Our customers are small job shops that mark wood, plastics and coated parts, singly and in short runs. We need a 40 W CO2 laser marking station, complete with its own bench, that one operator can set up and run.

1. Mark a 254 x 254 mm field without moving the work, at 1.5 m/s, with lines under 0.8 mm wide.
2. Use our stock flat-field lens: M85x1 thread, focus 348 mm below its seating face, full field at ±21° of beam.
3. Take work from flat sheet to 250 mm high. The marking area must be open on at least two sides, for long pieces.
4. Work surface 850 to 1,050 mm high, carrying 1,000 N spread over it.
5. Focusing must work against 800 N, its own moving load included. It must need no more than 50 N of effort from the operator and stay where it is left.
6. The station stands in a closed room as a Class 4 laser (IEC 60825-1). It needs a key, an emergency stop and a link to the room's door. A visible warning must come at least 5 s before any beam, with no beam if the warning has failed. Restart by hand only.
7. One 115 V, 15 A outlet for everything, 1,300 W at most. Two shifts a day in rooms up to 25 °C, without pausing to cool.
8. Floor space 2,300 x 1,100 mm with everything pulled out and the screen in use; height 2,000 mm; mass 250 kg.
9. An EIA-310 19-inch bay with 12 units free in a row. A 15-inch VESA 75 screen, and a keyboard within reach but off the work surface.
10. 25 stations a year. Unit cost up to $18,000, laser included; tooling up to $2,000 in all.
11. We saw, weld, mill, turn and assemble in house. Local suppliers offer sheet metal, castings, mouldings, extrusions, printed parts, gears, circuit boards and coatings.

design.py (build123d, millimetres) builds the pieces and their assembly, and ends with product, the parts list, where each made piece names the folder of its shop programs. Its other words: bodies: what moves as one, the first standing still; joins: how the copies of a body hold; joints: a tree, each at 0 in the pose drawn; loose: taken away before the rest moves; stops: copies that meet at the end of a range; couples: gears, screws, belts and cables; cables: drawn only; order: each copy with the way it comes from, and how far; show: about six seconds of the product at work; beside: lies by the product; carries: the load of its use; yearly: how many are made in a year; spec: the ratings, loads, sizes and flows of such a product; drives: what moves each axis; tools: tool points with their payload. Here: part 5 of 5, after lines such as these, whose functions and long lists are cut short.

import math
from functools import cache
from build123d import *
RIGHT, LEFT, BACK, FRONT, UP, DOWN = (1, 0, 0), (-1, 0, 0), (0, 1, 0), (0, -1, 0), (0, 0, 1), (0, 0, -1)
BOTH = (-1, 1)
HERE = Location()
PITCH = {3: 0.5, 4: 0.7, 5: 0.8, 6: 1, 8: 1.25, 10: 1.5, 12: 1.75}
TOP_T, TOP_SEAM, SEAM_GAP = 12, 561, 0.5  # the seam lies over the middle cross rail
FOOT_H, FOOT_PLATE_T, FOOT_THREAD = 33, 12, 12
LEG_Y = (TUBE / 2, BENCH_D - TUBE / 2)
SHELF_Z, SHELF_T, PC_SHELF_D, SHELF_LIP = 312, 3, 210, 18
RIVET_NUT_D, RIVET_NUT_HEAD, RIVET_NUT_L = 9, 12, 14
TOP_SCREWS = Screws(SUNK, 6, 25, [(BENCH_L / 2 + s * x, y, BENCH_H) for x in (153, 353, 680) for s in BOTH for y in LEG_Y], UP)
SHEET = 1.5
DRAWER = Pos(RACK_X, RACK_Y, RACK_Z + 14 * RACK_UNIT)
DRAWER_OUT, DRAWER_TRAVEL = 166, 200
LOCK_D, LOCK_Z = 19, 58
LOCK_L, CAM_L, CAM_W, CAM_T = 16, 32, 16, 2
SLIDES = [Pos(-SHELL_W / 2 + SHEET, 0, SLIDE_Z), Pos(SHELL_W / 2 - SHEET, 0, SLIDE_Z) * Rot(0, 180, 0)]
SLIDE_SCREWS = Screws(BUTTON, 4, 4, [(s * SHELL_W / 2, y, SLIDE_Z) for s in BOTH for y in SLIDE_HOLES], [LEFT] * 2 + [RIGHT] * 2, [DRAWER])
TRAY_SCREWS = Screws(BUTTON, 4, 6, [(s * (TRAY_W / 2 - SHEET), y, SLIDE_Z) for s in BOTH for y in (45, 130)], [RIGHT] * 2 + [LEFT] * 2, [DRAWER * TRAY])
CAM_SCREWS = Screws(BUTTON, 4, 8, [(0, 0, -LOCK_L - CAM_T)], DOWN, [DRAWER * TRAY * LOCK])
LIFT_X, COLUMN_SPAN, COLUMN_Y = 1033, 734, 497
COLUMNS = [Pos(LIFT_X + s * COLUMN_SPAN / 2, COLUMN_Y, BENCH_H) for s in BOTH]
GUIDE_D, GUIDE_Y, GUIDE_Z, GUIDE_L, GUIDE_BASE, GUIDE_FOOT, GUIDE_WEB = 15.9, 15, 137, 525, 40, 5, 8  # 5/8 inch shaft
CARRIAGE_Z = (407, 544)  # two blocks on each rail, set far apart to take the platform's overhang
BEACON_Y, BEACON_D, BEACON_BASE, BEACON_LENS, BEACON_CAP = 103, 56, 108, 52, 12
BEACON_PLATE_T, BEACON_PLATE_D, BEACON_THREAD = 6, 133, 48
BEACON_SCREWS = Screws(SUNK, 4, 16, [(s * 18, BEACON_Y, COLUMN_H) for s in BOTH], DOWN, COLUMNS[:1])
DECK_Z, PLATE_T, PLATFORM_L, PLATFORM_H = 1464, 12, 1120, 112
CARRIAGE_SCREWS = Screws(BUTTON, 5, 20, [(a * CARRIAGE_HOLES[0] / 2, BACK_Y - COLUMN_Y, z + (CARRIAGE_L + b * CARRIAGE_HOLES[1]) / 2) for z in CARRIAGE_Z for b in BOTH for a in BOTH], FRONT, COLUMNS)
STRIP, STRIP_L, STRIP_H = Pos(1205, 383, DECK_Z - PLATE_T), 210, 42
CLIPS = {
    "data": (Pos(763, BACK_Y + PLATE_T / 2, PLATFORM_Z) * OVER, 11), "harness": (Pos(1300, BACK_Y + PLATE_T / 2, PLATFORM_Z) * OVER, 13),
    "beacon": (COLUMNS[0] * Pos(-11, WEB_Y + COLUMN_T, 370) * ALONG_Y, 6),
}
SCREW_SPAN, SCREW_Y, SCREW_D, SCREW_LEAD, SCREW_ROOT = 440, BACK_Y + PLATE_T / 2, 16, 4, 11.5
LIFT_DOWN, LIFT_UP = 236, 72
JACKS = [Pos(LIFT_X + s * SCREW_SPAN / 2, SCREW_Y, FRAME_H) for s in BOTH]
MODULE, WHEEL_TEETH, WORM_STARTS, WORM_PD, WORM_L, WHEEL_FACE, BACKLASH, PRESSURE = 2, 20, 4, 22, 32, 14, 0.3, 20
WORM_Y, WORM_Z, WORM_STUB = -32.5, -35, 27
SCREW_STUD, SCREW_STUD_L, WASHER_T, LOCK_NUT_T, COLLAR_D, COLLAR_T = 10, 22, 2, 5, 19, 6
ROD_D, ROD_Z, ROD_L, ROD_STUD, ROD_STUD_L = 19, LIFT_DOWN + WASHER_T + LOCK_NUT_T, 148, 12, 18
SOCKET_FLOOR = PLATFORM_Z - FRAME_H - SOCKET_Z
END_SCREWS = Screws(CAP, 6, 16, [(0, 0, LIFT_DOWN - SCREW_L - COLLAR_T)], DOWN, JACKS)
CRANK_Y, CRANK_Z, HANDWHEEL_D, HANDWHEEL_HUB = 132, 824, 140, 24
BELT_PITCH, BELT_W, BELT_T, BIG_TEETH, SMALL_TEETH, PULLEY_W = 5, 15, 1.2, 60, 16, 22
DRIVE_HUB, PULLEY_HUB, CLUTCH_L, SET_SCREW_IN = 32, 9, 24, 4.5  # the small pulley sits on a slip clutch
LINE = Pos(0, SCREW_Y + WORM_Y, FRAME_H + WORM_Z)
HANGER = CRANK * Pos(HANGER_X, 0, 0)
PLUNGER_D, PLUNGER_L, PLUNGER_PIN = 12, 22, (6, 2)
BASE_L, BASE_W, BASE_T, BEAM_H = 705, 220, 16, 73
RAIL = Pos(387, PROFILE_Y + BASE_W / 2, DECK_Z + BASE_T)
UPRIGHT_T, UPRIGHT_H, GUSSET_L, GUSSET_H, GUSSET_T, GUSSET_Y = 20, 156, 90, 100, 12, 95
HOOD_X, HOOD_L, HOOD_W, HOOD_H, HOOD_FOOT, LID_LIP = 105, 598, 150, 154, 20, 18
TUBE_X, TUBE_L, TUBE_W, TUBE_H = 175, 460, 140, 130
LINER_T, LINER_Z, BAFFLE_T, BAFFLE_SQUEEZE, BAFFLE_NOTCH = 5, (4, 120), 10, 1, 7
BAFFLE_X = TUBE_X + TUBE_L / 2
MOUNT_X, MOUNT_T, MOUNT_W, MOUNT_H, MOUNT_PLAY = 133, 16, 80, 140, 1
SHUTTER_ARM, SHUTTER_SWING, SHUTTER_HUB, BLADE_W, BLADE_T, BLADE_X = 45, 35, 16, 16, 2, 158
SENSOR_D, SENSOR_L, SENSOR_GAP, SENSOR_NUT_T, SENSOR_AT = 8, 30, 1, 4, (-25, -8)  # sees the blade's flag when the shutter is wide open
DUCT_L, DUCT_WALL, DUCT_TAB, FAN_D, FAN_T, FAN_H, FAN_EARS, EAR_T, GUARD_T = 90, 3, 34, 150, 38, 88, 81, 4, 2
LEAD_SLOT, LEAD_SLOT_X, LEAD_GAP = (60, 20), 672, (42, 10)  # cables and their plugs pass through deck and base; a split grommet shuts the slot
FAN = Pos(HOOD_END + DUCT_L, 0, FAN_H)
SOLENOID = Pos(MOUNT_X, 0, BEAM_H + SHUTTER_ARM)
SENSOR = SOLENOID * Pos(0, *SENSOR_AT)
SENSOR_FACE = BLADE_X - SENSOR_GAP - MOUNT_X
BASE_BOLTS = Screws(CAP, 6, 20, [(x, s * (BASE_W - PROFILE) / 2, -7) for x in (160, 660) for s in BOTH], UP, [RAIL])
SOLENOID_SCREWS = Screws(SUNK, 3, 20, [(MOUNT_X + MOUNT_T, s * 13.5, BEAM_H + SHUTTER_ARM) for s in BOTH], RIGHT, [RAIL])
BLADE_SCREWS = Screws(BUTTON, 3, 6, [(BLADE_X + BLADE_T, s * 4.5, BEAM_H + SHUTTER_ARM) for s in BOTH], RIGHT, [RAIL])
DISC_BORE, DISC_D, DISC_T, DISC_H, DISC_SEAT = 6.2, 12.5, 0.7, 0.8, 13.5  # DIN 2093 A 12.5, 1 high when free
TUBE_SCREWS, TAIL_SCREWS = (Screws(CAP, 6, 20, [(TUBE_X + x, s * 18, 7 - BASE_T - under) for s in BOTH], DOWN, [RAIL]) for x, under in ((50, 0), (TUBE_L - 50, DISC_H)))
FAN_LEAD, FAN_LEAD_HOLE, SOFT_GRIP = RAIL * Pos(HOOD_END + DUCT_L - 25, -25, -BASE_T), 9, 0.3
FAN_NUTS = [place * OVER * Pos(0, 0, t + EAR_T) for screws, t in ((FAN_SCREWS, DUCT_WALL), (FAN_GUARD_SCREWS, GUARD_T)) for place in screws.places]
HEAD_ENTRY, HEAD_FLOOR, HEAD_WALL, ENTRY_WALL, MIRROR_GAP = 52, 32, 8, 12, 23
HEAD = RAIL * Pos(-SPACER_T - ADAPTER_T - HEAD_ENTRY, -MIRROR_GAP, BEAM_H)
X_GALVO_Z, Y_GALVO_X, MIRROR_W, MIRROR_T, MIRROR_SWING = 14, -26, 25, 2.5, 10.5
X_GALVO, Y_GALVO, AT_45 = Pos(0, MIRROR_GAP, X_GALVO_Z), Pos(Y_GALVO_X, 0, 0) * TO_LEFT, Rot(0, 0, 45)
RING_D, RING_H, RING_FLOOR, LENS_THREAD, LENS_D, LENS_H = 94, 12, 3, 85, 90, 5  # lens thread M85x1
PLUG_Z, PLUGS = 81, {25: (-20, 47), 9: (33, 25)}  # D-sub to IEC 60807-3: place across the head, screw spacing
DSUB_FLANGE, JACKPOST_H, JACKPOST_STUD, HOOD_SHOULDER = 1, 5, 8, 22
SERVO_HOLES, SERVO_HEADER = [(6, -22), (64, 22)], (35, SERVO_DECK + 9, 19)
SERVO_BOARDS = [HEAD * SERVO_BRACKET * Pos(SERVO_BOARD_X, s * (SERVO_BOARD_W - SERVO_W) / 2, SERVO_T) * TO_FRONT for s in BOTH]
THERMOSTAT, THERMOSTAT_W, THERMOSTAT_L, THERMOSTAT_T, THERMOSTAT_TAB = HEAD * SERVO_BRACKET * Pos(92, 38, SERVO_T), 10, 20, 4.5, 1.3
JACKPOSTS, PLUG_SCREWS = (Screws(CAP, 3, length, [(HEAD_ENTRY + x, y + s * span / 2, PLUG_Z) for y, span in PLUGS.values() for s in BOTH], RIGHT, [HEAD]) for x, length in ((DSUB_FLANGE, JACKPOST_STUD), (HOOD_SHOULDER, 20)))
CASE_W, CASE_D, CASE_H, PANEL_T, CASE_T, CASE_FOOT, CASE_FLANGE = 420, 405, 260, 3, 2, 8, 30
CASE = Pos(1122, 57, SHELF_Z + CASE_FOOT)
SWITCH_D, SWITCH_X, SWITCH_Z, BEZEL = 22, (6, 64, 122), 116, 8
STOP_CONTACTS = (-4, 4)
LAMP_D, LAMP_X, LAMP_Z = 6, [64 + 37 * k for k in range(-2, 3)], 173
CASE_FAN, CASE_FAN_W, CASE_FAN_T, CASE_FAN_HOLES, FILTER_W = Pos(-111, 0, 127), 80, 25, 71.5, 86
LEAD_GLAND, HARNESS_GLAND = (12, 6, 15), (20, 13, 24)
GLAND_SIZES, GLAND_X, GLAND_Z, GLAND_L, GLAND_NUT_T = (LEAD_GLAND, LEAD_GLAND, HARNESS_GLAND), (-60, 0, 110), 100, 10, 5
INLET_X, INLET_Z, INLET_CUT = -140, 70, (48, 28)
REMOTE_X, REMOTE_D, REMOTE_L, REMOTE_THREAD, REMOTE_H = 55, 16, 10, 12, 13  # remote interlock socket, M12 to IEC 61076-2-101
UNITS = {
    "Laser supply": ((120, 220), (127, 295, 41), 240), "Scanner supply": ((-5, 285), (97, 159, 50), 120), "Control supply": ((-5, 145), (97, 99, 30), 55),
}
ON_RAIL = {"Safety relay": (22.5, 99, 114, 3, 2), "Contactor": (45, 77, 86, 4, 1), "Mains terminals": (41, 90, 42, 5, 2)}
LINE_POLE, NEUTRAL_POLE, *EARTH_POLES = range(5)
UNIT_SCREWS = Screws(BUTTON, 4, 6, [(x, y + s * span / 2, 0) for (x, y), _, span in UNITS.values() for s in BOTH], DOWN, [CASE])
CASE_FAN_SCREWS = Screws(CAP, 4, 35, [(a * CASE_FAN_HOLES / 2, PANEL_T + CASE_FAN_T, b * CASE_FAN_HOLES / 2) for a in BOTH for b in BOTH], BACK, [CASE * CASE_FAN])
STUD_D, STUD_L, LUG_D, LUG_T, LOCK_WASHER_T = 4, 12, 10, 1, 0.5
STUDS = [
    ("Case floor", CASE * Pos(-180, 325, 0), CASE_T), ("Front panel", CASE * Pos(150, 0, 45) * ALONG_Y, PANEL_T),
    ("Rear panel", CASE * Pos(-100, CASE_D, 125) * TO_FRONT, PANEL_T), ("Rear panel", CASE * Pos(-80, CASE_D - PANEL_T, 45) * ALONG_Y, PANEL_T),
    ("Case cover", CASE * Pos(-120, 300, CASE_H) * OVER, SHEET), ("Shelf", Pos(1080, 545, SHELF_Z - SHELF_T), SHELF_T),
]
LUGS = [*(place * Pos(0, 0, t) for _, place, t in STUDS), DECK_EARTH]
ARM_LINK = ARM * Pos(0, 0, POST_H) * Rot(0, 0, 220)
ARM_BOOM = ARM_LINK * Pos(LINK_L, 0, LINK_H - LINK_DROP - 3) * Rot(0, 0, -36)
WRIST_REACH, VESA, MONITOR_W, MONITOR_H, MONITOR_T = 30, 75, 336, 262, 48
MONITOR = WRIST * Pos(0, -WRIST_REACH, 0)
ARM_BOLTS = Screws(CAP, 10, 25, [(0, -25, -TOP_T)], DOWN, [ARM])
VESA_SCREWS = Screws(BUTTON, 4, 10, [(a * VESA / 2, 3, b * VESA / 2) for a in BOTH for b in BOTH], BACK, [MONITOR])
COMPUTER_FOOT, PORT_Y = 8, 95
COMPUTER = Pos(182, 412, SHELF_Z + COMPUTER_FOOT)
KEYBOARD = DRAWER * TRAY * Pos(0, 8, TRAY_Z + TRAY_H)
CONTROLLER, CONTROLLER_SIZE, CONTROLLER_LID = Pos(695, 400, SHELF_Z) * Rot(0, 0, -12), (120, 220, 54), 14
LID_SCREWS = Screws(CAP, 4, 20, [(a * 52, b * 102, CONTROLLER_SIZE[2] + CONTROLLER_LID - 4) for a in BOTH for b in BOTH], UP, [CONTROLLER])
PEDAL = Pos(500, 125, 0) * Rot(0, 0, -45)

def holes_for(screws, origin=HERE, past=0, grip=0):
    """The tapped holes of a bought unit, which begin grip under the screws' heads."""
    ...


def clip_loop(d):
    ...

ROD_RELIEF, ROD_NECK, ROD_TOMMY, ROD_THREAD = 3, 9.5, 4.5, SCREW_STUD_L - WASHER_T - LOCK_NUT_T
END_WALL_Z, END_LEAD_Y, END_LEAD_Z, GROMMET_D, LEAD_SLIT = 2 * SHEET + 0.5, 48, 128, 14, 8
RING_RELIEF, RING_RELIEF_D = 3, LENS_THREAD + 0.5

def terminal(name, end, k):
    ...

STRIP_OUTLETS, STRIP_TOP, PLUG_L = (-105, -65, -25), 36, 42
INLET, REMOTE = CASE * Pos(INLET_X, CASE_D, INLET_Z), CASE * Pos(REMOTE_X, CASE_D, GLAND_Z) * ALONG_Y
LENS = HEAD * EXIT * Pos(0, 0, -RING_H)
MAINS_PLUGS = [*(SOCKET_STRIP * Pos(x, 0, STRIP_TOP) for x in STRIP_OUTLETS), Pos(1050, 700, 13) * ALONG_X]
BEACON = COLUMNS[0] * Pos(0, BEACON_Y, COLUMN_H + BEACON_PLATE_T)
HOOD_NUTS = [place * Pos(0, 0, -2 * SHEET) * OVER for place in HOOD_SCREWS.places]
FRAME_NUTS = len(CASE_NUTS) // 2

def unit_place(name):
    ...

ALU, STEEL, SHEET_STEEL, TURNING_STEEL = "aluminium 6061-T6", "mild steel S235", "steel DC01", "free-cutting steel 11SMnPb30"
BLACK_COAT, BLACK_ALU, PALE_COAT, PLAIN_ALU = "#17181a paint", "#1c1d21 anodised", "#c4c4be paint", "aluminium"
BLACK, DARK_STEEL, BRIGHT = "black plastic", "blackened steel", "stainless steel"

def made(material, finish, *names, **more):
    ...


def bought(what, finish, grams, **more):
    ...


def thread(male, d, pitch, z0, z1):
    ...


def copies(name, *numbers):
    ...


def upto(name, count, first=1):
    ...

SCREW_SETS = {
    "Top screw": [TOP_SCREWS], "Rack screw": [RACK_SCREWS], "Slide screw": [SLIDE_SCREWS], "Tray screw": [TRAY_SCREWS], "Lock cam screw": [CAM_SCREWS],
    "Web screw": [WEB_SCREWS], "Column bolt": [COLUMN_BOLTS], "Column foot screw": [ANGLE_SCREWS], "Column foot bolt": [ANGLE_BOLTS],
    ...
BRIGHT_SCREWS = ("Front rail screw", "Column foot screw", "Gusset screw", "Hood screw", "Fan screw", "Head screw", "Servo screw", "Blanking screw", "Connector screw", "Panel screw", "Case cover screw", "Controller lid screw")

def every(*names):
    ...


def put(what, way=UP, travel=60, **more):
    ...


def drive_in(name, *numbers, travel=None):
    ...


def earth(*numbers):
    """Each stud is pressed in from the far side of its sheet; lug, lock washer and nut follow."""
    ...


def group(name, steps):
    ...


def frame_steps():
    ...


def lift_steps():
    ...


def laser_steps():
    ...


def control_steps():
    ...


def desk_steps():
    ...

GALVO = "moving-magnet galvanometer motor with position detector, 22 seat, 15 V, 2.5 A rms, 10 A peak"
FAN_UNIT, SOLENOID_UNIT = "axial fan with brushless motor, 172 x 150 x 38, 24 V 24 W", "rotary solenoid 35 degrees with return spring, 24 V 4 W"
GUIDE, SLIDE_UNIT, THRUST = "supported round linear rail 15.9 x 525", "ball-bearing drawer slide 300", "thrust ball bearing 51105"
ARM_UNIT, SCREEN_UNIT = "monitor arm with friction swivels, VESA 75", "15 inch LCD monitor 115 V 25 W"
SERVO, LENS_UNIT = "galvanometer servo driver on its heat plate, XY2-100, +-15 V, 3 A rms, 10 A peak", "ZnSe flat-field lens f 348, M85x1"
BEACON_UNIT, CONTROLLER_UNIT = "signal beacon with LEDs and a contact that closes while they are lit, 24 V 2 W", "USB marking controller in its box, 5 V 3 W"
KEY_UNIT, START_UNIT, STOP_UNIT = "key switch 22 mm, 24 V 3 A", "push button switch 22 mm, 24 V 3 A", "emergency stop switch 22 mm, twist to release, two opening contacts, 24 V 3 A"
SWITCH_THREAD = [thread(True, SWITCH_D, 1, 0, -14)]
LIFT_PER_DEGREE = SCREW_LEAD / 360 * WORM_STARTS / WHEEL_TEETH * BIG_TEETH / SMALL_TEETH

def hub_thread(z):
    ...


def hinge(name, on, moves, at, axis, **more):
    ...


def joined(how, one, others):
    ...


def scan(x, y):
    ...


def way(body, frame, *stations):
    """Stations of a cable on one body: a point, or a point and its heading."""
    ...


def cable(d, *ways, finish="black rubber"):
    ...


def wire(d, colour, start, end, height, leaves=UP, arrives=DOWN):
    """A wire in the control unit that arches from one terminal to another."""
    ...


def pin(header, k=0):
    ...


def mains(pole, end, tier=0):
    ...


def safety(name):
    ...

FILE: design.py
def switch_tab(n, side, x=0):
    return SWITCH_X[n] + x, 50, SWITCH_Z + 5 * side


def remote_pin(x, side):
    return REMOTE_X + x, CASE_D - REMOTE_L, GLAND_Z + 3 * side


def gland(k, across=0, up=0):
    return GLAND_X[k] + across, CASE_D - GLAND_L, GLAND_Z + up


def over_rail(header, k):
    """The lead from a header on the board, over the safety relay to its gland."""
    x, y, _ = pin(header)
    end = Vector(gland(k, 4 * (k == 2), 2 * (k == 2)))
    return cable(4, way("frame", CASE, (tuple(pin(header)), UP), (x, y + 10, 110), (x + 20, y + 65, 160), (end.X - 15, end.Y - 80, 135), (tuple(end), BACK)), finish="grey plastic")


def fixed(*stations):
    return way("frame", HERE, *stations)


def from_gland(k):
    return way("frame", CASE, (gland(k), BACK), ((GLAND_X[k], CASE_D + 30, GLAND_Z), BACK))


def from_plug(k):
    return way("frame", MAINS_PLUGS[k], ((0, 0, PLUG_L), UP))


def port(side, y, leaving=True):
    return way("frame", CONTROLLER, ((side * (CONTROLLER_SIZE[0] / 2 + 14), y, 30), (side if leaving else -side, 0, 0)))


def to_computer(z):
    return way("frame", COMPUTER, ((3, PORT_Y, z), RIGHT))


def riser(y, x=0):
    """Up through deck and laser base."""
    return way("platform", RAIL, ((LEAD_SLOT_X + x, y, -BASE_T - PLATE_T - 4), UP), ((LEAD_SLOT_X + x, y, 4), UP))


def servo_header(side, row, along, leaving=False):
    """A plug on the front (-1) or back (1) driver, in its front (-1) or back (1) header."""
    x, y, z = SERVO_HEADER
    return way("platform", SERVO_BOARDS[side > 0], ((x + along, y, row * z), BACK if leaving else FRONT))


def to_tube(y, z):
    return way("platform", RAIL, ((TUBE_X + TUBE_L + 8, y, z), LEFT))


def in_clip(body, name, heading=BACK, across=0):
    place, d = CLIPS[name]
    return way(body, place, (tuple(clip_loop(d) + Vector(across, 0, 0)), heading))


def lug(n, side=1, frame=CASE):
    return (frame.inverse() * LUGS[n - 1] * Pos(side * (LUG_D - 1) / 2, 0, LUG_T)).position


def from_strip(y, z):
    return way("platform", STRIP, ((-STRIP_L / 2, y, -z), LEFT))


def under_baffle(side):
    return [((BAFFLE_X + x, side * 1.6, TUBE_H + 1.6), LEFT) for x in (BAFFLE_T, -BAFFLE_T)]


def to_head(s, pins):
    y, z = PLUGS[pins][0] - MIRROR_GAP, BEAM_H + PLUG_Z
    return way("platform", RAIL, (LEAD_SLOT_X - 2, s * 35, 85), ((TUBE_X + TUBE_L - 20, s * END_LEAD_Y, END_LEAD_Z), LEFT), ((HOOD_X + 70, s * END_LEAD_Y, END_LEAD_Z), LEFT), ((HOOD_X - 6, s * END_LEAD_Y, END_LEAD_Z), LEFT), ((UPRIGHT_T / 2, y, UPRIGHT_H + 5.5), LEFT), ((-24, y, z), LEFT))


# Supply rails
# 115 V 15 A: socket strip, fused inlet filter, the line and neutral poles of the mains terminals. From these same two poles one
#   pair runs to the 24 V supply, and one through the contactor to the two other supplies
# 48 V 21 A: laser supply, power harness, terminal strip, the tube's RF driver (15 A)
# +-15 V 6.5 A: scanner supply, power harness, strip, D-sub 9 (three pins a rail), two drivers (0.2 A each). Each drives one galvanometer
#   and reads its detector: 2.5 A rms for 0.04 N m, 5.4 A in all; the 9.4 A of a 0.3 ms step come from its reservoir capacitors
# 24 V 3 A: control supply, interlock board (2 A). After the key: both fans (1.1 A), and the tube's thermostat, which opens when hot
#   and so takes the supply off the safety relay; the fans run on
# Safety relay: stop button and remote interlock lie in series in both its channels; it starts only when Start is let go and the
#   contactor has dropped. One contact feeds the contactor's coil alone, inside the case; the other lights the beacon, and six
#   seconds later offers the shutter to the marking controller. That feed comes back through the beacon's contact: no light, no beam
# Shutter: the controller opens it for each mark only. Its sensor enables the tube when it is wide open, so the blade never takes the beam
# Signals: computer, USB, marking controller; it reads the pedal, and sends XY2-100 up the data lead to the head and pulses up
#   the thin lead to the tube. The head's thermostat comes down two spare cores of the data lead to the controller's pause input.
#   The tube's thermostat, shutter, sensor and enable run in the harness
# Earth: inlet, stud in the case floor, terminals; from there the three supplies, both panels, the cover and, through the harness,
#   the deck. A lead from the rear panel bonds the bench. Its loop lets the unit be drawn out, and that of the cover's lead lets the cover be lifted off
POLES = {LINE_POLE: "black", NEUTRAL_POLE: "white"}
COVER_LOOP = [(-70, 300, 150), (30, 250, 190), (130, 245, 195), (165, 300, 200), (120, 350, 205), (-40, 335, 210)]
BOND_LOOP = [(1075, 492, 340), ((1170, 490, SHELF_Z + 2), RIGHT), ((1370, 490, SHELF_Z + 2), RIGHT), ((1405, 525, SHELF_Z + 2), BACK), ((1370, 560, SHELF_Z + 2), LEFT), ((1170, 560, SHELF_Z + 2), LEFT), (1105, 550, 335)]
COIL = [(750 - 42 * math.sin(k * math.pi / 2), 685 - 2.5 * k, 465 - 55 * math.cos(k * math.pi / 2)) for k in range(10)]
CABLES = [
    cable(8, fixed(((657.5, LEG_Y[1], 355), LEFT), (615, 645, 330), (625, 670, 120), (700, 600, 6), (760, 480, 4), (825, 370, 4), (935, 330, 4), (1050, 395, 4), (1120, 510, 4), (1170, 630, 6), (1150, 695, 12)), way("frame", MAINS_PLUGS[3], ((0, 0, PLUG_L), DOWN))),
    cable(7, from_plug(2), fixed((800, 610, 470), (900, 600, 440), (965, 560, 395)), way("frame", INLET, ((-8, 46, 0), FRONT))),
    cable(7, from_plug(0), fixed((640, 640, 480), (540, 660, 500), (280, 620, 560), (165, 595, 600), (135, 540, 620)), to_computer(312)),
    cable(7, way("monitor", MONITOR, ((-25, -30, -MONITOR_H / 2), DOWN)), fixed((-150, 390, 950), (-60, 330, 760), (60, 290, 520), (200, 270, 330), (380, 260, 235), (520, 300, 235), (660, 480, 235), (725, 660, 262), (728, 675, 420), (722, 640, 470)), way("frame", MAINS_PLUGS[1], ((0, 0, PLUG_L), DOWN))),
    cable(6, way("monitor", MONITOR, ((75, -30, -MONITOR_H / 2), DOWN)), fixed((-50, 420, 970), (-25, 440, 800), (20, 470, 480), (90, 490, 375)), to_computer(100)),
    cable(3.5, way("keyboard", KEYBOARD, ((20, 140, 14), BACK)), fixed((260, 70, 846), (130, 130, 848), (58, 190, 836), (50, 260, 700), (90, 420, 480)), to_computer(140)),
    cable(4.5, way("frame", COMPUTER, ((3, PORT_Y, 170), LEFT)), fixed((140, 535, 450), (150, 585, 380), ((230, 600, 345), RIGHT), ((470, 598, 345), RIGHT), (520, 565, 347), (585, 515, 348)), port(-1, 60, False)),
    cable(4, way("frame", PEDAL, ((0, 65, 15), BACK)), fixed((570, 250, 4), (530, 330, 60), (505, 350, 260), (520, 352, 345), (570, 358, 352)), port(-1, -60, False)),
    cable(6, from_gland(0), fixed((1010, 550, 400), (900, 520, 350), (835, 450, 340)), port(1, 60, False)),
    cable(7, port(1, 0), fixed((850, 400, 370), (870, 540, 470), (790, 650, 600), (750, 655, 760), (762, 650, 945), (772, 585, 1140)), way("platform", HERE, (774, 530, 1300)), in_clip("platform", "data", across=-2), way("platform", HERE, (785, 435, 1385), (880, 385, 1425), (1000, 345, 1415)), riser(-17), to_head(-1, 25)),
    cable(4, port(1, -60), fixed((840, 330, 355), (880, 430, 410), (880, 570, 500), (830, 665, 600), (808, 670, 780), (808, 650, 945), (796, 585, 1210)), way("platform", HERE, (786, 535, 1310)), in_clip("platform", "data", across=3.5), way("platform", HERE, (795, 440, 1380), (885, 395, 1420), (1000, 355, 1410)), riser(-11), way("platform", RAIL, (LEAD_SLOT_X + 2, -11, 75)), to_tube(-8, 100), finish="#7a6248 plastic"),
    cable(13, from_gland(2), fixed((1236, 590, 410), (1240, 680, 450), (1249, 715, 610), (1262, 690, 790), (1288, 655, 940), (1304, 600, 1150)), way("platform", HERE, (1313, 540, 1295)), in_clip("platform", "harness"), way("platform", HERE, (1308, 420, 1355)), way("platform", STRIP, ((90, 0, -STRIP_H), UP))),
    cable(6, from_gland(1), fixed((1080, 620, 470), (900, 665, 400), *COIL, (715, 660, 640), (690, 645, 900), ((666, 615, 1020), (0, -1, 2)), (666, 580, 1150)), in_clip("frame", "beacon", FRONT), fixed((666, 600, 1510), (666, 655, 1620)), way("frame", BEACON, ((0, BEACON_D / 2 - 3, 30), FRONT))),
    cable(8, from_strip(-12, 36), riser(-4), to_tube(-4, 60), finish="#8a1c1c plastic"),
    cable(6, from_strip(14, 36), riser(16), to_head(1, 9)),
    *[cable(2, way("platform", STRIP, ((8 * s - 36, -22, -22), FRONT)), way("platform", FAN_LEAD, ((1.5 * s, 0, -PLATE_T - 3), UP), ((1.5 * s, 0, 2), UP)), way("platform", RAIL * FAN, ((10 + 2 * s, -8, 2 - FAN_D / 2), UP)), finish=finish) for s, finish in zip(BOTH, ("#8a1c1c plastic", BLACK))],
    cable(3, from_strip(4, 30), riser(9), way("platform", RAIL, (LEAD_SLOT_X + 6, 18, 100), ((TUBE_X + TUBE_L - 20, 15, 140), LEFT), *under_baffle(1), ((TUBE_X + 10, 15, 146), LEFT), (MOUNT_X - 4, 8, 146), ((MOUNT_X - 14, 0, BEAM_H + SHUTTER_ARM + 17), DOWN))),
    cable(3, from_strip(8, 24), riser(6.5, 3), way("platform", RAIL, (LEAD_SLOT_X + 14, 6, 105), ((TUBE_X + TUBE_L - 20, -20, 140), LEFT), *under_baffle(-1), ((TUBE_X + 10, -22, 146), LEFT), ((MOUNT_X - 4, -24, 146), LEFT)), way("platform", RAIL * SENSOR, ((-21, 0, 18), DOWN), ((SENSOR_FACE - SENSOR_L, 0, 0), RIGHT))),
    cable(3, from_strip(0, 20), riser(4), way("platform", RAIL, (LEAD_SLOT_X, 5, 75)), to_tube(8, 100)),
    cable(3, way("platform", STRIP, ((75, 22, -20), BACK)), way("platform", HERE, (tuple(lug(7, frame=HERE)), UP)), finish="green plastic"),
    cable(3, fixed((tuple(lug(4, frame=HERE)), BACK), *BOND_LOOP, (tuple(lug(6, frame=HERE)), DOWN)), finish="green plastic"),
    cable(4, way("platform", HEAD, ((38, -20, PLUG_Z), LEFT), (0, -30, 70), ((-28, -44, 60), LEFT)), servo_header(-1, -1, 12)),
    cable(4, way("platform", HEAD, ((38, 33, PLUG_Z), LEFT), (16, 46, 74), ((-28, 49, 62), LEFT)), servo_header(1, 1, 12)),
    cable(4, servo_header(-1, 1, -14, True), way("platform", HEAD, ((-56, 0, 64), (3, 2, 0))), servo_header(1, -1, 14)),
    *[cable(3, way("platform", HEAD, ((-13.4, MIRROR_GAP + row * 13.4, 69), (-2, row, -2)), ((-46, 28 + row * 15, 52), LEFT)), servo_header(1, row, -8)) for row in BOTH],
    *[cable(3, way("platform", HEAD, ((x, -13.4, 13.4), (0, -1, 1)), (x + 8, -38, 48)), servo_header(-1, -1, x + 72)) for x in (-80, -86)],
    *[cable(1.2, way("platform", THERMOSTAT, ((THERMOSTAT_L - 3, 2.5 * s, 2.5), RIGHT)), way("platform", HEAD, ((38, -33 - 2.5 * s, PLUG_Z), RIGHT)), finish="blue plastic") for s in BOTH],
    *[wire(3, colour, (INLET_X - 8 + 12 * k, CASE_D - 55, INLET_Z), mains(k, 1), 85, FRONT) for k, colour in POLES.items()],
    *[wire(3, colour, mains(k, 1, 1), terminal("Contactor", 1, k), 160) for k, colour in POLES.items()],
    *[wire(2, colour, mains(k, -1), terminal("Control supply", 1, k), 85) for k, colour in POLES.items()],
    *[wire(3, colour, terminal("Contactor", -1, k), terminal("Laser supply", -1, k), 135) for k, colour in POLES.items()],
    *[wire(2, colour, terminal("Contactor", -1, k), terminal("Scanner supply", -1, k), 115) for k, colour in POLES.items()],
    wire(3, "green", (INLET_X - 20, CASE_D - 55, INLET_Z - 8), lug(1, -1), 50, FRONT),
    wire(3, "green", lug(1), mains(EARTH_POLES[2], 1), 60),
    wire(3, "green", mains(EARTH_POLES[2], -1), gland(2, 0, 4), 135, UP, BACK),
    cable(3, way("frame", CASE, (tuple(mains(EARTH_POLES[2], -1, 1)), UP), *COVER_LOOP, (tuple(lug(5)), UP)), finish="green plastic"),
    wire(3, "green", mains(EARTH_POLES[2], 1, 1), lug(3), 125, UP, BACK),
    wire(3, "green", mains(EARTH_POLES[0], -1, 1), lug(2), 115, UP, FRONT),
    *[wire(3, "green", mains(EARTH_POLES[k], -1, tier), terminal(name, end, 2), height) for k, tier, name, end, height in ((1, 1, "Laser supply", -1, 105), (1, 0, "Scanner supply", -1, 90), (0, 0, "Control supply", 1, 95))],
    *[wire(4, colour, terminal("Laser supply", 1, 2 + 5 * k), gland(2, 6 * k - 3, -2), 85, UP, BACK) for k, colour in enumerate(("red", "black"))],
    wire(4, "grey", terminal("Scanner supply", 1, 4), gland(2, -4, 2), 95, UP, BACK),
    *[wire(1.6, colour, terminal("Control supply", -1, k), pin("supply", k), 50) for k, colour in enumerate(("red", "black"))],
    *[wire(1.8, "blue", pin("key", k), switch_tab(0, side), 100, UP, FRONT) for k, side in enumerate(BOTH)],
    *[wire(1.6, "blue", pin("safety", k), safety(name), 145) for k, name in enumerate(("14", "A1", "A2"))],
    *[wire(1.6, "blue", safety(a), safety(b), 135) for a, b in (("A1", "13"), ("13", "23"))],
    *[wire(1.6, "blue", safety(name), terminal("Contactor", -1, 2 + k), 145) for k, name in enumerate(("24", "A2"))],
    wire(1.6, "orange", safety("S33"), switch_tab(1, -1), 140, UP, FRONT),
    wire(1.6, "orange", switch_tab(1, 1), terminal("Contactor", 1, 2), 170, BACK),
    wire(1.6, "orange", terminal("Contactor", 1, 3), safety("S34"), 150),
    *[lead for x, out, back in zip(STOP_CONTACTS, ("S11", "S21"), ("S12", "S22")) for lead in (
        wire(1.6, "orange", safety(out), switch_tab(2, -1, x), 135, UP, FRONT), wire(1.6, "orange", switch_tab(2, 1, x), remote_pin(x, -1), 125, BACK, BACK), wire(1.6, "orange", remote_pin(x, 1), safety(back), 150, FRONT),
    )],
    *[wire(1.6, "yellow", pin("lamps", k), (x, 14, LAMP_Z), 150, UP, FRONT) for k, x in enumerate(LAMP_X)],
    *[wire(1.2, "black", (a, 14, LAMP_Z + 2), (b, 14, LAMP_Z + 2), LAMP_Z + 4, BACK, FRONT) for a, b in zip(LAMP_X, LAMP_X[1:])],
    wire(1.6, "black", pin("lamps", 5), (LAMP_X[0], 14, LAMP_Z - 2), 140, UP, FRONT),
    *[wire(1.6, colour, pin("fan", k), CASE_FAN.position + Vector(-38 + 3 * k, PANEL_T + CASE_FAN_T, -28), 75, UP, FRONT) for k, colour in enumerate(("red", "black"))],
    *[over_rail(name, k) for k, name in enumerate(("controller", "beacon", "platform"))],
]

product = {
    "name": "CO2 laser marking station, 40 W",
    "yearly": 25,
    "pieces": {
        **made(STEEL, BLACK_COAT, "Leg", "Long rail", "End rail", "Cross rail", "Shelf rail", "Bay rail", "Foot plate", "Shelf", "Computer shelf", "Rack rail"),
        **made(ALU, "#3d3f42 anodised", "Left top", "Right top"),
        **made(SHEET_STEEL, BLACK_COAT, "Drawer shell", "Drawer tray", "Drawer front", "Case cover"),
        **made(SHEET_STEEL, PALE_COAT, "Hood front", "Hood back", "Hood lid", "Hood end"),
        **made(SHEET_STEEL, "zinc steel", "Case floor", "Case frame"),
        **made("aluminium 5052-H32", PALE_COAT, "Front panel", "Rear panel"),
        **made(ALU, BLACK_ALU, "Column flange", "Column web", "Column foot", "Guide stop", "Beacon plate", "Jack housing", "Jack cap", "Hanger", "Brake block", "Back plate", "Deck", "Front bar", "End bracket"),
        **made(ALU, BLACK_ALU, "Laser base", "Upright", "Head adapter", "Beam tube", "Expander mount", "Shutter housing", "Shutter blade", "Head housing", "Head cover", "Riser block"),
        **made(ALU, BLACK_ALU, "Lens ring", threads=[thread(False, LENS_THREAD, 1, -RING_H, -RING_FLOOR - RING_RELIEF)]),
        **made(ALU, BLACK_ALU, "Socket", threads=[thread(False, ROD_STUD, PITCH[ROD_STUD], 0, SOCKET_FLOOR)]),
        **made(TURNING_STEEL, "zinc steel", "Extension rod", threads=[thread(False, SCREW_STUD, PITCH[SCREW_STUD], 0, ROD_THREAD), thread(True, ROD_STUD, PITCH[ROD_STUD], ROD_L + ROD_RELIEF, ROD_L + ROD_STUD_L)]),
        **made(ALU, PLAIN_ALU, "Gusset", "Head spacer", "Motor block", "Guard tube"),
        **made("aluminium 6063-T6", PLAIN_ALU, "Front rail", "Servo bracket"),
        **made("alloy steel 42CrMo4", "steel", "Worm"), **made("steel C45", DARK_STEEL, "Cross shaft", "Handwheel shaft"),
        **made(TURNING_STEEL, "zinc steel", "Coupling", "Stop collar"),
        **made(STEEL, "zinc steel", "Bearing cover"),
        **made("phosphor bronze", "bronze", "Worm wheel"),
        **made("PA12", "#d9dadb paint", "Fan duct"),
        **made("foam", "black rubber", "Hood liner", "Hood baffle"),
        **made("FR4", "green plastic", "Interlock board"),
        **{name: {"bought": f"{sets[0].kind} M{sets[0].d}x{sets[0].length}", "finish": BRIGHT if name in BRIGHT_SCREWS else DARK_STEEL} for name, sets in SCREW_SETS.items()},
        "Foot nut": {"bought": "ISO4032 M12"}, "Lock nut": {"bought": "ISO4035 M10"}, "Upper stop washer": {"bought": "ISO7089 M10"}, "Riser washer": {"bought": "ISO7089 M10"},
        "Dowel": {"bought": "ISO2338 8x20"}, "Head dowel": {"bought": "ISO2338 8x20"}, "Motor block dowel": {"bought": "ISO2338 6x16"},
        "Shaft bearing inner": {"bought": "BEARING 6001"}, "Shaft bearing outer": {"bought": "BEARING 6001"},
        "Wheel bearing inner": {"bought": "BEARING 6205"}, "Wheel bearing outer": {"bought": "BEARING 6205"},
        "Duct insert": {"bought": "INSERT M3x6"}, "Fan nut": {"bought": "ISO10511 M4"}, "Case foot": {"bought": "FOOT 20x8"},
        "Board standoff": {"bought": "STANDOFF M3x10"}, "Earth stud": {"bought": "STUD M4x12"}, "Earth nut": {"bought": "ISO4032 M4"},
        "Hood nut": {"bought": "CLINCH M3"}, "Case nut": {"bought": "CLINCH M4"}, "DIN rail nut": {"bought": "CLINCH M4"},
        "Rivet nut": bought("countersunk steel rivet nut M6, grip 1.5 to 4.5", "zinc steel", 4, set=True, threads=[thread(False, TOP_SCREWS.d, PITCH[TOP_SCREWS.d], 0, -RIVET_NUT_L)]),
        "Earth lug": bought("ring terminal M4 for the earth wire", "brass", 0.5), "Earth lock washer": bought("toothed lock washer DIN 6798, M4", "zinc steel", 0.2),
        "Thrust bearing upper": bought(THRUST, "steel", 32), "Thrust bearing lower": bought(THRUST, "steel", 27),
        "Levelling foot": bought("levelling foot M12, 46 pad", DARK_STEEL, 130, threads=[thread(True, FOOT_THREAD, PITCH[FOOT_THREAD], 17, 70)]),
        "Slide channel": bought(SLIDE_UNIT, "zinc steel", 220, threads=holes_for(SLIDE_SCREWS, SLIDES[0], 0.5, SHEET)[:2]),
        "Slide runner": bought(SLIDE_UNIT, "zinc steel", 170, threads=holes_for(TRAY_SCREWS, SLIDES[0], 0.5, SHEET)[:2]),
        "Drawer lock": bought("cam lock 19", "chrome", 35, threads=[thread(True, LOCK_D, 1, 0, -LOCK_L), *holes_for(CAM_SCREWS, HERE, 2, CAM_T)]),
        "Lock cam": bought("straight cam 32 for a cam lock", "zinc steel", 9),
        "Drawer lock nut": bought("thin nut M19x1", "zinc steel", 5, threads=[thread(False, LOCK_D, 1, 0, 4)]),
        "Guide support": bought(GUIDE, BLACK_ALU, 430), "Guide shaft": bought(GUIDE, "chrome", 820),
        "Carriage": bought("open linear ball bushing block 15.9, self-aligning, 2760 N, 1380 N off the rail", PLAIN_ALU, 190, threads=holes_for(CARRIAGE_SCREWS, Pos(0, 0, CARRIAGE_Z[0]), 2, PLATE_T)[:4]),
        "Beacon base": bought(BEACON_UNIT, "light grey plastic", 140, threads=[*holes_for(BEACON_SCREWS, COLUMNS[0].inverse() * BEACON, 2, BEACON_PLATE_T), thread(True, BEACON_THREAD, 1.5, BEACON_BASE, BEACON_BASE + 6)]),
        "Beacon lens": bought(BEACON_UNIT, "#e6e6e2 plastic", 50, threads=[thread(False, BEACON_THREAD, 1.5, 0, 8), thread(True, BEACON_THREAD, 1.5, BEACON_LENS, BEACON_LENS + 6)]),
        "Beacon cap": bought(BEACON_UNIT, "#e8955a plastic", 15, threads=[thread(False, BEACON_THREAD, 1.5, 0, 8)]),
        "Lift screw": bought("rolled trapezoidal lead screw Tr16x4 x 392 with machined ends, greased", "steel", 460, threads=[thread(True, SCREW_STUD, PITCH[SCREW_STUD], 0, SCREW_STUD_L), *holes_for(END_SCREWS, Pos(0, 0, LIFT_DOWN), 2, COLLAR_T)]),
        "Handwheel": bought("spoked handwheel DIN 950, 140, with handle", "#8c8e8c paint", 480, threads=hub_thread(HANDWHEEL_HUB / 2)),
        "Large pulley": bought("timing pulley HTD 5M, 60 teeth, 15 wide", BLACK_ALU, 420, threads=hub_thread(PULLEY_W / 2 + PULLEY_HUB - SET_SCREW_IN)),
        # The clutch slips at the lift's stops, and so keeps a hand's full force off them; it is drawn as one with its pulley
        "Small pulley": bought("timing pulley HTD 5M, 16 teeth, 15 wide, on a friction slip clutch set to 1.2 N m", DARK_STEEL, 230, threads=hub_thread(PULLEY_W / 2 + CLUTCH_L - SET_SCREW_IN)),
        "Handwheel bush": bought("flanged sintered bronze bush ISO 2795, 12 x 18 x 12", "bronze", 15),
        "Brake plunger": bought("spring plunger M12 with acetal pin, about 31 N as fitted", DARK_STEEL, 13, threads=[thread(True, PLUNGER_D, PITCH[PLUNGER_D], PLUNGER_L, PLUNGER_PIN[1])]),
        "Belt": bought("timing belt HTD 850-5M-15", "black rubber", 52, material="rubber"),
        "Slot nut": bought("T-slot nut M6, slot 8", "zinc steel", 11, threads=[thread(False, BASE_BOLTS.d, PITCH[BASE_BOLTS.d], 3, -5)]),
        "Terminal strip": bought("terminal strip, 14 poles, 300 V 30 A", "dark grey plastic", 320),
        "Grommet": bought("split rubber grommet, 14 hole, 9 bore", "black rubber", 1, material="rubber"),
        "Guard plug": bought("ribbed rubber plug for tube 24 x 1.5", "black rubber", 4, material="rubber"),
        "Lead grommet": bought("split rubber cable entry for a slot 60 x 20", "black rubber", 15, material="rubber"),
        "Lead bush": bought("rubber cable bush, 9 hole, 6 bore", "black rubber", 1, material="rubber"),
        **{f"{name.capitalize()} clip": bought(f"rubber-lined P-clip {d}, M4", "zinc steel", 5) for name, (_, d) in CLIPS.items()},
        "Beam expander": bought("ZnSe beam expander 3x, 10.6 um", PLAIN_ALU, 330),
        "Beam tube seal": bought("self-adhesive silicone foam ring 26 x 18 x 4", "black rubber", 0.4, material="foam"),
        "Window seal": {"bought": "ORING 26x2"}, "Sensor nut": {"bought": "ISO4035 M8x1"}, "Mount washer": bought("heavy washer DIN 7349, M5", "zinc steel", 2.4),
        "Shutter sensor": bought("inductive proximity sensor M8x1, all metals, range 2, PNP, 24 V 0.2 A", BRIGHT, 12, threads=[thread(True, SENSOR_D, 1, SENSOR_FACE, SENSOR_FACE - SENSOR_L)]),
        "Shutter solenoid": bought(SOLENOID_UNIT, "zinc steel", 95, threads=holes_for(SOLENOID_SCREWS, SOLENOID, 1, MOUNT_T)),
        "Shutter rotor": bought(SOLENOID_UNIT, "steel", 18, threads=holes_for(BLADE_SCREWS, SOLENOID, 2, BLADE_T)),
        "Laser tube": bought("sealed air-cooled RF CO2 laser, 40 W beam, 48 V 15 A, with RF driver, enable input and thermostat", BLACK_ALU, 9400, threads=[*holes_for(TUBE_SCREWS, Pos(TUBE_X, 0, 0), 2, BASE_T - 7), *holes_for(TAIL_SCREWS, Pos(TUBE_X, 0, 0), 2, BASE_T - 7 + DISC_H)]),
        "Disc washer": bought("disc spring washer DIN 2093 A 12.5 x 6.2 x 0.7, 600 N as fitted", DARK_STEEL, 0.5),
        "Fan frame": bought(FAN_UNIT, BLACK, 560), "Fan rotor": bought(FAN_UNIT, BLACK, 200), "Fan guard": bought("wire finger guard for a fan 172 x 150", "chrome", 70),
        "Galvo stator": bought(GALVO, "dark grey paint", 270), "Galvo rotor": bought(GALVO, "steel", 30),
        "X mirror": bought("coated silicon scan mirror 25 x 22", "gold", 2.7), "Y mirror": bought("coated silicon scan mirror 25 x 44", "gold", 5.9),
        "Lens cell": bought(LENS_UNIT, BLACK_ALU, 80, threads=[thread(True, LENS_THREAD, 1, 0, 6)]), "Field lens": bought(LENS_UNIT, "#e0a030 plastic", 120, material="glass"),
        "Servo board": bought(SERVO, "green plastic", 70), "Head thermostat": bought("bimetal thermostat, TO-220, opens at 55 C, 24 V 1 A", BLACK, 2),
        "Heat sink": bought("finned aluminium heat sink 150 x 112 x 64, 1.0 K/W in still air, drilled for six M4 screws", BLACK_ALU, 710),
        "Jackpost": bought("D-sub jackpost M3, 5 high", "zinc steel", 1, threads=[thread(True, JACKPOSTS.d, PITCH[JACKPOSTS.d], 0, -JACKPOST_STUD), thread(False, PLUG_SCREWS.d, PITCH[PLUG_SCREWS.d], JACKPOST_H, 0.4)]),
        "Data socket": bought("D-sub 25 socket", "zinc steel", 14), "Power socket": bought("D-sub 9 socket", "zinc steel", 8),
        "Data plug": bought("D-sub 25 plug with hood", BLACK, 35), "Power plug": bought("D-sub 9 plug with hood", BLACK, 20),

        **{name: bought(what, finish, grams, threads=holes_for(UNIT_SCREWS, CASE.inverse() * unit_place(name), 2, CASE_T)[2 * k:2 * k + 2]) for k, (name, (what, finish, grams)) in enumerate(zip(UNITS, (
            ("power supply 115 V to 48 V, 1000 W", PLAIN_ALU, 1950), ("power supply 115 V to +-15 V, 200 W, 6.5 A a rail", PLAIN_ALU, 850), ("power supply 115 V to 24 V, 75 W", PLAIN_ALU, 300))))},
        "DIN rail": bought("slotted top-hat rail IEC 60715, 35 x 7.5 x 150", "zinc steel", 50), "DIN rail stop": bought("snap-on end bracket for a 35 mm rail", "light grey plastic", 9),
        "Contactor": bought("contactor for a 35 mm rail, two poles and a mirror contact, 115 V 25 A, coil 24 V 5 W", "light grey plastic", 350),
        "Mains terminals": bought("mains terminal block for a 35 mm rail, 115 V 25 A: line, neutral and three earth poles, each with four bridged clamps", "light grey plastic", 160),
        "Safety relay": bought("safety relay for a 35 mm rail, two channels, monitored start, two contacts 6 A, 24 V 2 W", "#e0c020 plastic", 240),
        "Remote interlock socket": bought("panel socket M12, four poles, 24 V 4 A", "chrome", 15, threads=[thread(True, REMOTE_D, 1.5, 0, -REMOTE_L), thread(False, REMOTE_THREAD, 1, REMOTE_H, REMOTE_H - 9)]),
        "Remote interlock nut": bought("panel nut M16x1.5", "brass", 3, threads=[thread(False, REMOTE_D, 1.5, 0, 3)]),
        "Remote interlock plug": bought("plug M12, four poles, bridged in pairs until a door switch is wired to it", BLACK, 12, threads=[thread(True, REMOTE_THREAD, 1, 0, -7)]),
        "Key switch": bought(KEY_UNIT, "chrome", 60, threads=SWITCH_THREAD), "Key": bought(KEY_UNIT, "chrome", 8),
        "Start switch": bought(START_UNIT, "chrome", 45, threads=SWITCH_THREAD), "Start button": bought(START_UNIT, "#3fae5a plastic", 2),
        "Stop switch": bought(STOP_UNIT, "chrome", 50, threads=SWITCH_THREAD), "Stop button": bought(STOP_UNIT, "#d0202e plastic", 10),
        "Switch nut": bought("panel nut M22x1", BLACK, 3, threads=[thread(False, SWITCH_D, 1, 0, 6)]),
        **{f"{colour} lamp": bought(f"panel indicator M6x0.5, {colour.lower()} LED, 10 mA", finish, 1, threads=[thread(True, LAMP_D, 0.5, 0, -10)]) for colour, finish in (("Amber", "#8a6a20 plastic"), ("Green", "#1f4a30 plastic"), ("Red", "#7a1518 plastic"), ("White", "#d8d8d8 plastic"))},
        "Lamp nut": bought("panel nut M6x0.5", "brass", 0.6, threads=[thread(False, LAMP_D, 0.5, 0, 2)]),
        "Case fan": bought("fan 80 x 25, 24 V 2 W", BLACK, 85), "Fan filter": bought("fan filter guard 80 with captive M4 nuts", BLACK, 25, threads=holes_for(CASE_FAN_SCREWS, HERE, 1, PANEL_T + CASE_FAN_T)),
        **{name: bought(f"cable gland M{d}x1.5, grips {grip}", BLACK, grams, threads=[thread(True, d, 1.5, 0, -GLAND_L)]) for name, (d, _, _), grip, grams in (("Lead gland", LEAD_GLAND, "3.5 to 7", 4), ("Cable gland", HARNESS_GLAND, "10 to 14", 12))},
        **{name: bought(f"gland nut M{d}x1.5", BLACK, grams, threads=[thread(False, d, 1.5, 0, GLAND_NUT_T)]) for name, (d, _, _), grams in (("Lead gland nut", LEAD_GLAND, 1), ("Gland nut", HARNESS_GLAND, 2))},
        "Mains inlet": bought("IEC 60320 inlet with line filter and fuse, 115 V 15 A", BLACK, 130), "Mains connector": bought("IEC 60320 cord connector 15 A", BLACK, 35),
        "Arm base": bought(ARM_UNIT, "#c8cacc paint", 900, threads=holes_for(ARM_BOLTS, HERE, 2, TOP_T)), "Arm link": bought(ARM_UNIT, "#a9abad paint", 550), "Arm boom": bought(ARM_UNIT, "#8f9294 paint", 1300),
        "Monitor": bought(SCREEN_UNIT, "#26292f plastic", 2000, threads=holes_for(VESA_SCREWS, HERE, 2, 3)), "Screen": bought(SCREEN_UNIT, "#30343b plastic", 500),
        "Computer": bought("mini-tower computer 115 V 240 W", "#3c3d3e paint", 7000), "Keyboard": bought("USB keyboard", BLACK, 600), "Mouse": bought("cordless mouse", BLACK, 95),
        "Controller box": bought(CONTROLLER_UNIT, "#c6c7c4 plastic", 380, threads=holes_for(LID_SCREWS, HERE, 2, CONTROLLER_LID - 4)), "Controller card": bought(CONTROLLER_UNIT, "green plastic", 120), "Controller lid": bought(CONTROLLER_UNIT, "clear", 110),
        "Socket strip": bought("socket strip with switch and breaker, 115 V 15 A", "#bdb89c plastic", 400), "Mains plug": bought("mains plug 115 V 15 A", BLACK, 30),
        "Pedal": bought("foot switch 24 V 1 A", "dark grey paint", 300),
    },
    "bodies": {
        "frame": ["Leg-1"],
        "handwheel": ["Handwheel-1", "Handwheel shaft-1", "Large pulley-1", *every("Hub set screw")],
        "cross shaft": ["Cross shaft-1", "Small pulley-1", *upto("Coupling", 2), *upto("Worm", 2), *upto("Shaft bearing inner", 4), *every("Coupling set screw", "Pulley set screw")],
        **{body: [f"Worm wheel-{n}", f"Wheel bearing inner-{n}", f"Thrust bearing upper-{n}"] for n, body in enumerate(("left nut", "right nut"), 1)},
        "platform": [
            *(copy for name in ("Lift screw", "Stop collar", "Upper stop washer", "Lock nut", "Extension rod", "Socket", "End bracket", "Slot nut", "Sensor nut", "Gusset", "Galvo stator", "Servo board", "Head cover", "Grommet", "Hood liner", "Disc washer", "Motor block dowel") for copy in upto(name, 2)),
            *(f"{name}-1" for name in ("Back plate", "Deck", "Front bar", "Front rail", "Terminal strip", "Laser base", "Upright", "Head spacer", "Head adapter", "Expander mount", "Beam expander", "Shutter solenoid", "Laser tube", "Hood front", "Hood back", "Hood end", "Hood lid", "Hood baffle", "Fan duct", "Fan frame", "Fan guard")),
            *(f"{name}-1" for name in ("Beam tube", "Beam tube seal", "Shutter housing", "Window seal", "Shutter sensor", "Head housing", "Motor block", "Servo bracket", "Head thermostat", "Heat sink", "Lens ring", "Lens cell", "Field lens", "Data socket", "Power socket", "Data plug", "Power plug")),
            *(copy for name in ("Carriage", "Dowel", "Jackpost", "Duct insert") for copy in upto(name, 4)), *upto("Head dowel", 6), *upto("Fan nut", len(FAN_NUTS)), *upto("Mount washer", 3), *upto("Hood nut", len(HOOD_NUTS)), *upto("Clip screw", 2),
            "Lead grommet-1", "Lead bush-1", "Data clip-1", "Harness clip-1", "Earth lug-7", "Earth lock washer-7", "Earth screw-1",
            *every("Stop collar screw", "Socket screw", "Socket set screw", "Carriage screw", "Deck screw", "Front rail screw", "Bracket screw", "Terminal strip screw", "Base bolt", "Upright screw", "Gusset screw", "Gusset bolt", "Head bolt", "Mount screw", "Shutter housing screw"),
            *every("Expander set screw", "Solenoid screw", "Laser tube screw", "Hood bolt", "Hood screw", "Fan screw", "Head screw", "Motor block screw", "X clamp screw", "Y clamp screw", "Servo screw", "Roof screw", "Thermostat screw", "Servo board screw", "Blanking screw", "Connector screw"),
        ],
        "x rotor": ["Galvo rotor-1", "X mirror-1"],
        "y rotor": ["Galvo rotor-2", "Y mirror-1"],
        "blade": ["Shutter rotor-1", "Shutter blade-1", *every("Blade screw")],
        "impeller": ["Fan rotor-1"],
        "tray": ["Drawer tray-1", "Drawer front-1", "Drawer lock-1", "Drawer lock nut-1", "Lock cam-1", *upto("Slide runner", 2), *every("Tray screw", "Lock cam screw")],
        "keyboard": ["Keyboard-1"],
        "arm link": ["Arm link-1"],
        "monitor": ["Arm boom-1", "Monitor-1", "Screen-1", *every("Monitor screw")],
    },
    "joins": [
        # The frame is MIG welded; the drawer's front is spot welded
        *[[f"Leg-{n}", f"Foot plate-{n}", "weld"] for n in range(1, 7)],
        *[[f"Leg-{n}", f"Cross rail-{(n + 1) // 2}", "weld"] for n in range(1, 7)],
        *joined("weld", "Long rail-1", [*copies("Leg", 1, 3, 5), *upto("End rail", 2), "Cross rail-4"]),
        *joined("weld", "Long rail-2", [*copies("Leg", 2, 4, 6), *upto("End rail", 2), "Cross rail-4"]),
        *joined("weld", "End rail-1", copies("Leg", 1, 2)), *joined("weld", "End rail-2", copies("Leg", 5, 6)),
        *joined("weld", "Shelf rail-1", copies("Leg", 3, 5)), *joined("weld", "Shelf rail-2", copies("Leg", 4, 6)), *joined("weld", "Bay rail-1", copies("Leg", 2, 4)),
        *joined("weld", "Shelf-1", upto("Shelf rail", 2) + copies("Cross rail", 2, 3)), *joined("weld", "Computer shelf-1", ["Bay rail-1", *copies("Cross rail", 1, 2)]),
        ["Rack rail-1", "Leg-1", "weld"], ["Rack rail-2", "Leg-3", "weld"], ["Drawer front-1", "Drawer tray-1", "weld"],
        *[[f"Shaft bearing inner-{k}", f"Worm-{2 - k % 2}", "press"] for k in range(1, 5)],
        *joined("press", "Hanger-1", upto("Handwheel bush", 2)),
        *[[f"{ring}-{n}", f"Worm wheel-{n}", "press"] for n in (1, 2) for ring in ("Wheel bearing inner", "Thrust bearing upper")],
        *joined("press", "Upright-1", upto("Dowel", 2)), *joined("press", "Laser tube-1", upto("Dowel", 2, 3)), *joined("press", "Head spacer-1", upto("Head dowel", 4)),
        *joined("press", "Head housing-1", upto("Head dowel", 2, 5)), *joined("press", "Motor block-1", upto("Motor block dowel", 2)),
        ["Lead grommet-1", "Laser base-1", "press"], ["Lead bush-1", "Deck-1", "press"], *[[f"Guard plug-{n}", f"Guard tube-{n}", "press"] for n in (1, 2)],
        *joined("press", "Fan duct-1", upto("Duct insert", 4)),  # the knurled inserts are melted in
        *[[f"Rivet nut-{n}", f"Long rail-{2 - n % 2}", "stake"] for n in range(1, len(TOP_SCREWS.places) + 1)],
        *joined("press", "Hood lid-1", copies("Hood nut", 1, 2, 4, 5)), *joined("press", "Hood end-1", copies("Hood nut", 3, 6)),
        *[join for n in (1, 2) for join in joined("press", f"Case frame-{n}", upto("Case nut", FRAME_NUTS, FRAME_NUTS * (n - 1) + 1))],
        *[[f"Earth stud-{n}", f"{sheet}-1", "press"] for n, (sheet, _, _) in enumerate(STUDS, 1)],
        *joined("clamp", "Motor block-1", upto("Galvo stator", 2)), ["X mirror-1", "Galvo rotor-1", "glue"], ["Y mirror-1", "Galvo rotor-2", "glue"],
        ["Beam tube seal-1", "Beam tube-1", "glue"], ["Hood liner-1", "Hood front-1", "glue"], ["Hood liner-2", "Hood back-1", "glue"], ["Hood baffle-1", "Hood lid-1", "glue"],
        # Mains plugs are pushed in by hand and held by their contacts' springs
        ["Mains connector-1", "Mains inlet-1", "press"], *joined("press", "Socket strip-1", upto("Mains plug", 3)),
        *joined("press", "Case floor-1", upto("Board standoff", 4) + upto("DIN rail nut", 2)), *joined("glue", "Case floor-1", upto("Case foot", 4)),
        *joined("snap", "Hood end-1", upto("Grommet", 2)), *joined("snap", "DIN rail-1", [*(f"{name}-1" for name in ON_RAIL), *upto("DIN rail stop", 2)]),
        *[[copy, "Shelf-1", "rests"] for copy in (*upto("Case foot", 4), "Controller box-1")],
        ["Computer-1", "Computer shelf-1", "rests"], ["Socket strip-1", "Shelf rail-2", "rests"], ["Riser block-1", "Left top-1", "rests"], ["Mouse-1", "Right top-1", "rests"],
    ],
    "joints": [
        {"name": "lift", "type": "slide", "on": "frame", "moves": "platform", "at": (LIFT_X, COLUMN_Y + GUIDE_Y, DECK_Z), "axis": UP, "range": [-LIFT_DOWN, LIFT_UP]},
        hinge("x mirror", "platform", "x rotor", HEAD * X_GALVO, UP, range=[-MIRROR_SWING, MIRROR_SWING]),
        hinge("y mirror", "platform", "y rotor", HEAD * Y_GALVO, RIGHT, range=[-MIRROR_SWING, MIRROR_SWING]),
        hinge("shutter", "platform", "blade", RAIL * SOLENOID, RIGHT, range=[0, SHUTTER_SWING]),
        hinge("fan", "platform", "impeller", RAIL * FAN, RIGHT),
        hinge("crank", "frame", "handwheel", HANGER, RIGHT, range=[-LIFT_DOWN / LIFT_PER_DEGREE, LIFT_UP / LIFT_PER_DEGREE]),
        hinge("worms", "frame", "cross shaft", LINE * Pos(LIFT_X, 0, 0), RIGHT),
        hinge("left jack", "frame", "left nut", JACKS[0] * Pos(0, 0, WORM_Z), UP),
        hinge("right jack", "frame", "right nut", JACKS[1] * Pos(0, 0, WORM_Z), UP),
        {"name": "drawer", "type": "slide", "on": "frame", "moves": "tray", "at": tuple(DRAWER.position), "axis": BACK, "range": [DRAWER_OUT - DRAWER_TRAVEL, DRAWER_OUT]},
        {"name": "keyboard", "type": "slide", "on": "tray", "moves": "keyboard", "at": tuple(KEYBOARD.position), "axis": UP, "range": [0, 20], "loose": True},
        hinge("arm swivel", "frame", "arm link", ARM_LINK, UP, range=[-120, 60], holds_by=["Arm base-1", "Arm link-1"]),
        hinge("arm elbow", "arm link", "monitor", ARM_BOOM, UP, range=[-90, 90], holds_by=["Arm link-1", "Arm boom-1"]),
    ],
    "stops": [
        {"joint": "lift", "at": -LIFT_DOWN, "between": ["Upper stop washer-1", "Jack cap-1"]},
        {"joint": "lift", "at": LIFT_UP, "between": ["Stop collar-1", "Jack housing-1"]},
        {"joint": "drawer", "at": DRAWER_OUT, "between": ["Drawer front-1", "Slide channel-1"]},
        {"joint": "drawer", "at": DRAWER_OUT - DRAWER_TRAVEL, "between": ["Slide runner-1", "Slide channel-1"]},
    ],
    "couples": [
        {"follows": "worms", "drive": "crank", "between": ["Small pulley-1", "Large pulley-1"], "belt": "Belt-1"},
        {"follows": "left jack", "drive": "worms", "ratio": -WORM_STARTS / WHEEL_TEETH, "between": ["Worm wheel-1", "Worm-1"]},
        {"follows": "right jack", "drive": "worms", "ratio": -WORM_STARTS / WHEEL_TEETH, "between": ["Worm wheel-2", "Worm-2"]},
        {"follows": "lift", "drive": "left jack", "ratio": -SCREW_LEAD / 360, "between": ["Lift screw-1", "Worm wheel-1"]},
        {"follows": "lift", "drive": "right jack", "ratio": -SCREW_LEAD / 360, "between": ["Lift screw-2", "Worm wheel-2"]},
    ],
    "drives": [
        {"joint": "x mirror", "by": ["Galvo stator-1", "Galvo rotor-1"], "rated": 0.04, "peak": 0.15, "speed": 1430},
        {"joint": "y mirror", "by": ["Galvo stator-2", "Galvo rotor-2"], "rated": 0.04, "peak": 0.15, "speed": 1430},
        {"joint": "shutter", "by": ["Shutter solenoid-1", "Shutter rotor-1"], "rated": 0.03, "peak": 0.05, "speed": 875},
        {"joint": "fan", "by": ["Fan frame-1", "Fan rotor-1"], "rated": 0.04, "peak": 0.08, "speed": 19800},
    ],
    "tools": [{"on": "Lens cell-1", "at": tuple((LENS * Pos(0, 0, -LENS_H)).position), "payload_kg": 0}],
    "cables": CABLES,
    "order": [
        group("frame", frame_steps()), put("@frame"), put(upto("Foot nut", 6), DOWN), put(upto("Levelling foot", 6), DOWN),
        put(upto("Rivet nut", len(TOP_SCREWS.places)), UP, 20), *earth(6), put("Left top-1"), put("Right top-1"), *drive_in("Top screw"), *lift_steps(), *laser_steps(), *control_steps(), *desk_steps(),
    ],
    "show": [
        {"move": {"crank": -180 / LIFT_PER_DEGREE}, "seconds": 2.5},
        {"move": {"shutter": SHUTTER_SWING, "fan": 720}, "seconds": 0.4},
        {"light": True, "seconds": 0.2},
        scan(-1, -1), scan(1, -1), scan(1, 1), scan(-1, 1), scan(0, 0),
        {"move": {"shutter": 0, "fan": 1440}, "seconds": 0.4},
        {"move": {"crank": 0}, "seconds": 1.5},
    ],
    "carries": [{"on": ["Left top-1", "Right top-1"], "newtons": 1000}],
    "beside": ["Pedal-1", "Mains plug-4"],  # the pedal and the socket strip's own plug lie on the floor
    "spec": {
        "grams": 223000, "volts": 115, "watts": 1300,
        "work": [{"drive": "crank", "by": "hand", "out": "lift", "travel": LIFT_DOWN + LIFT_UP, "newtons": 800}],
        "mates": [["Drawer shell-1", "rack 19"], ["Arm boom-1", "VESA 75"], ["Lens ring-1", "M85x1"]],
    },
}
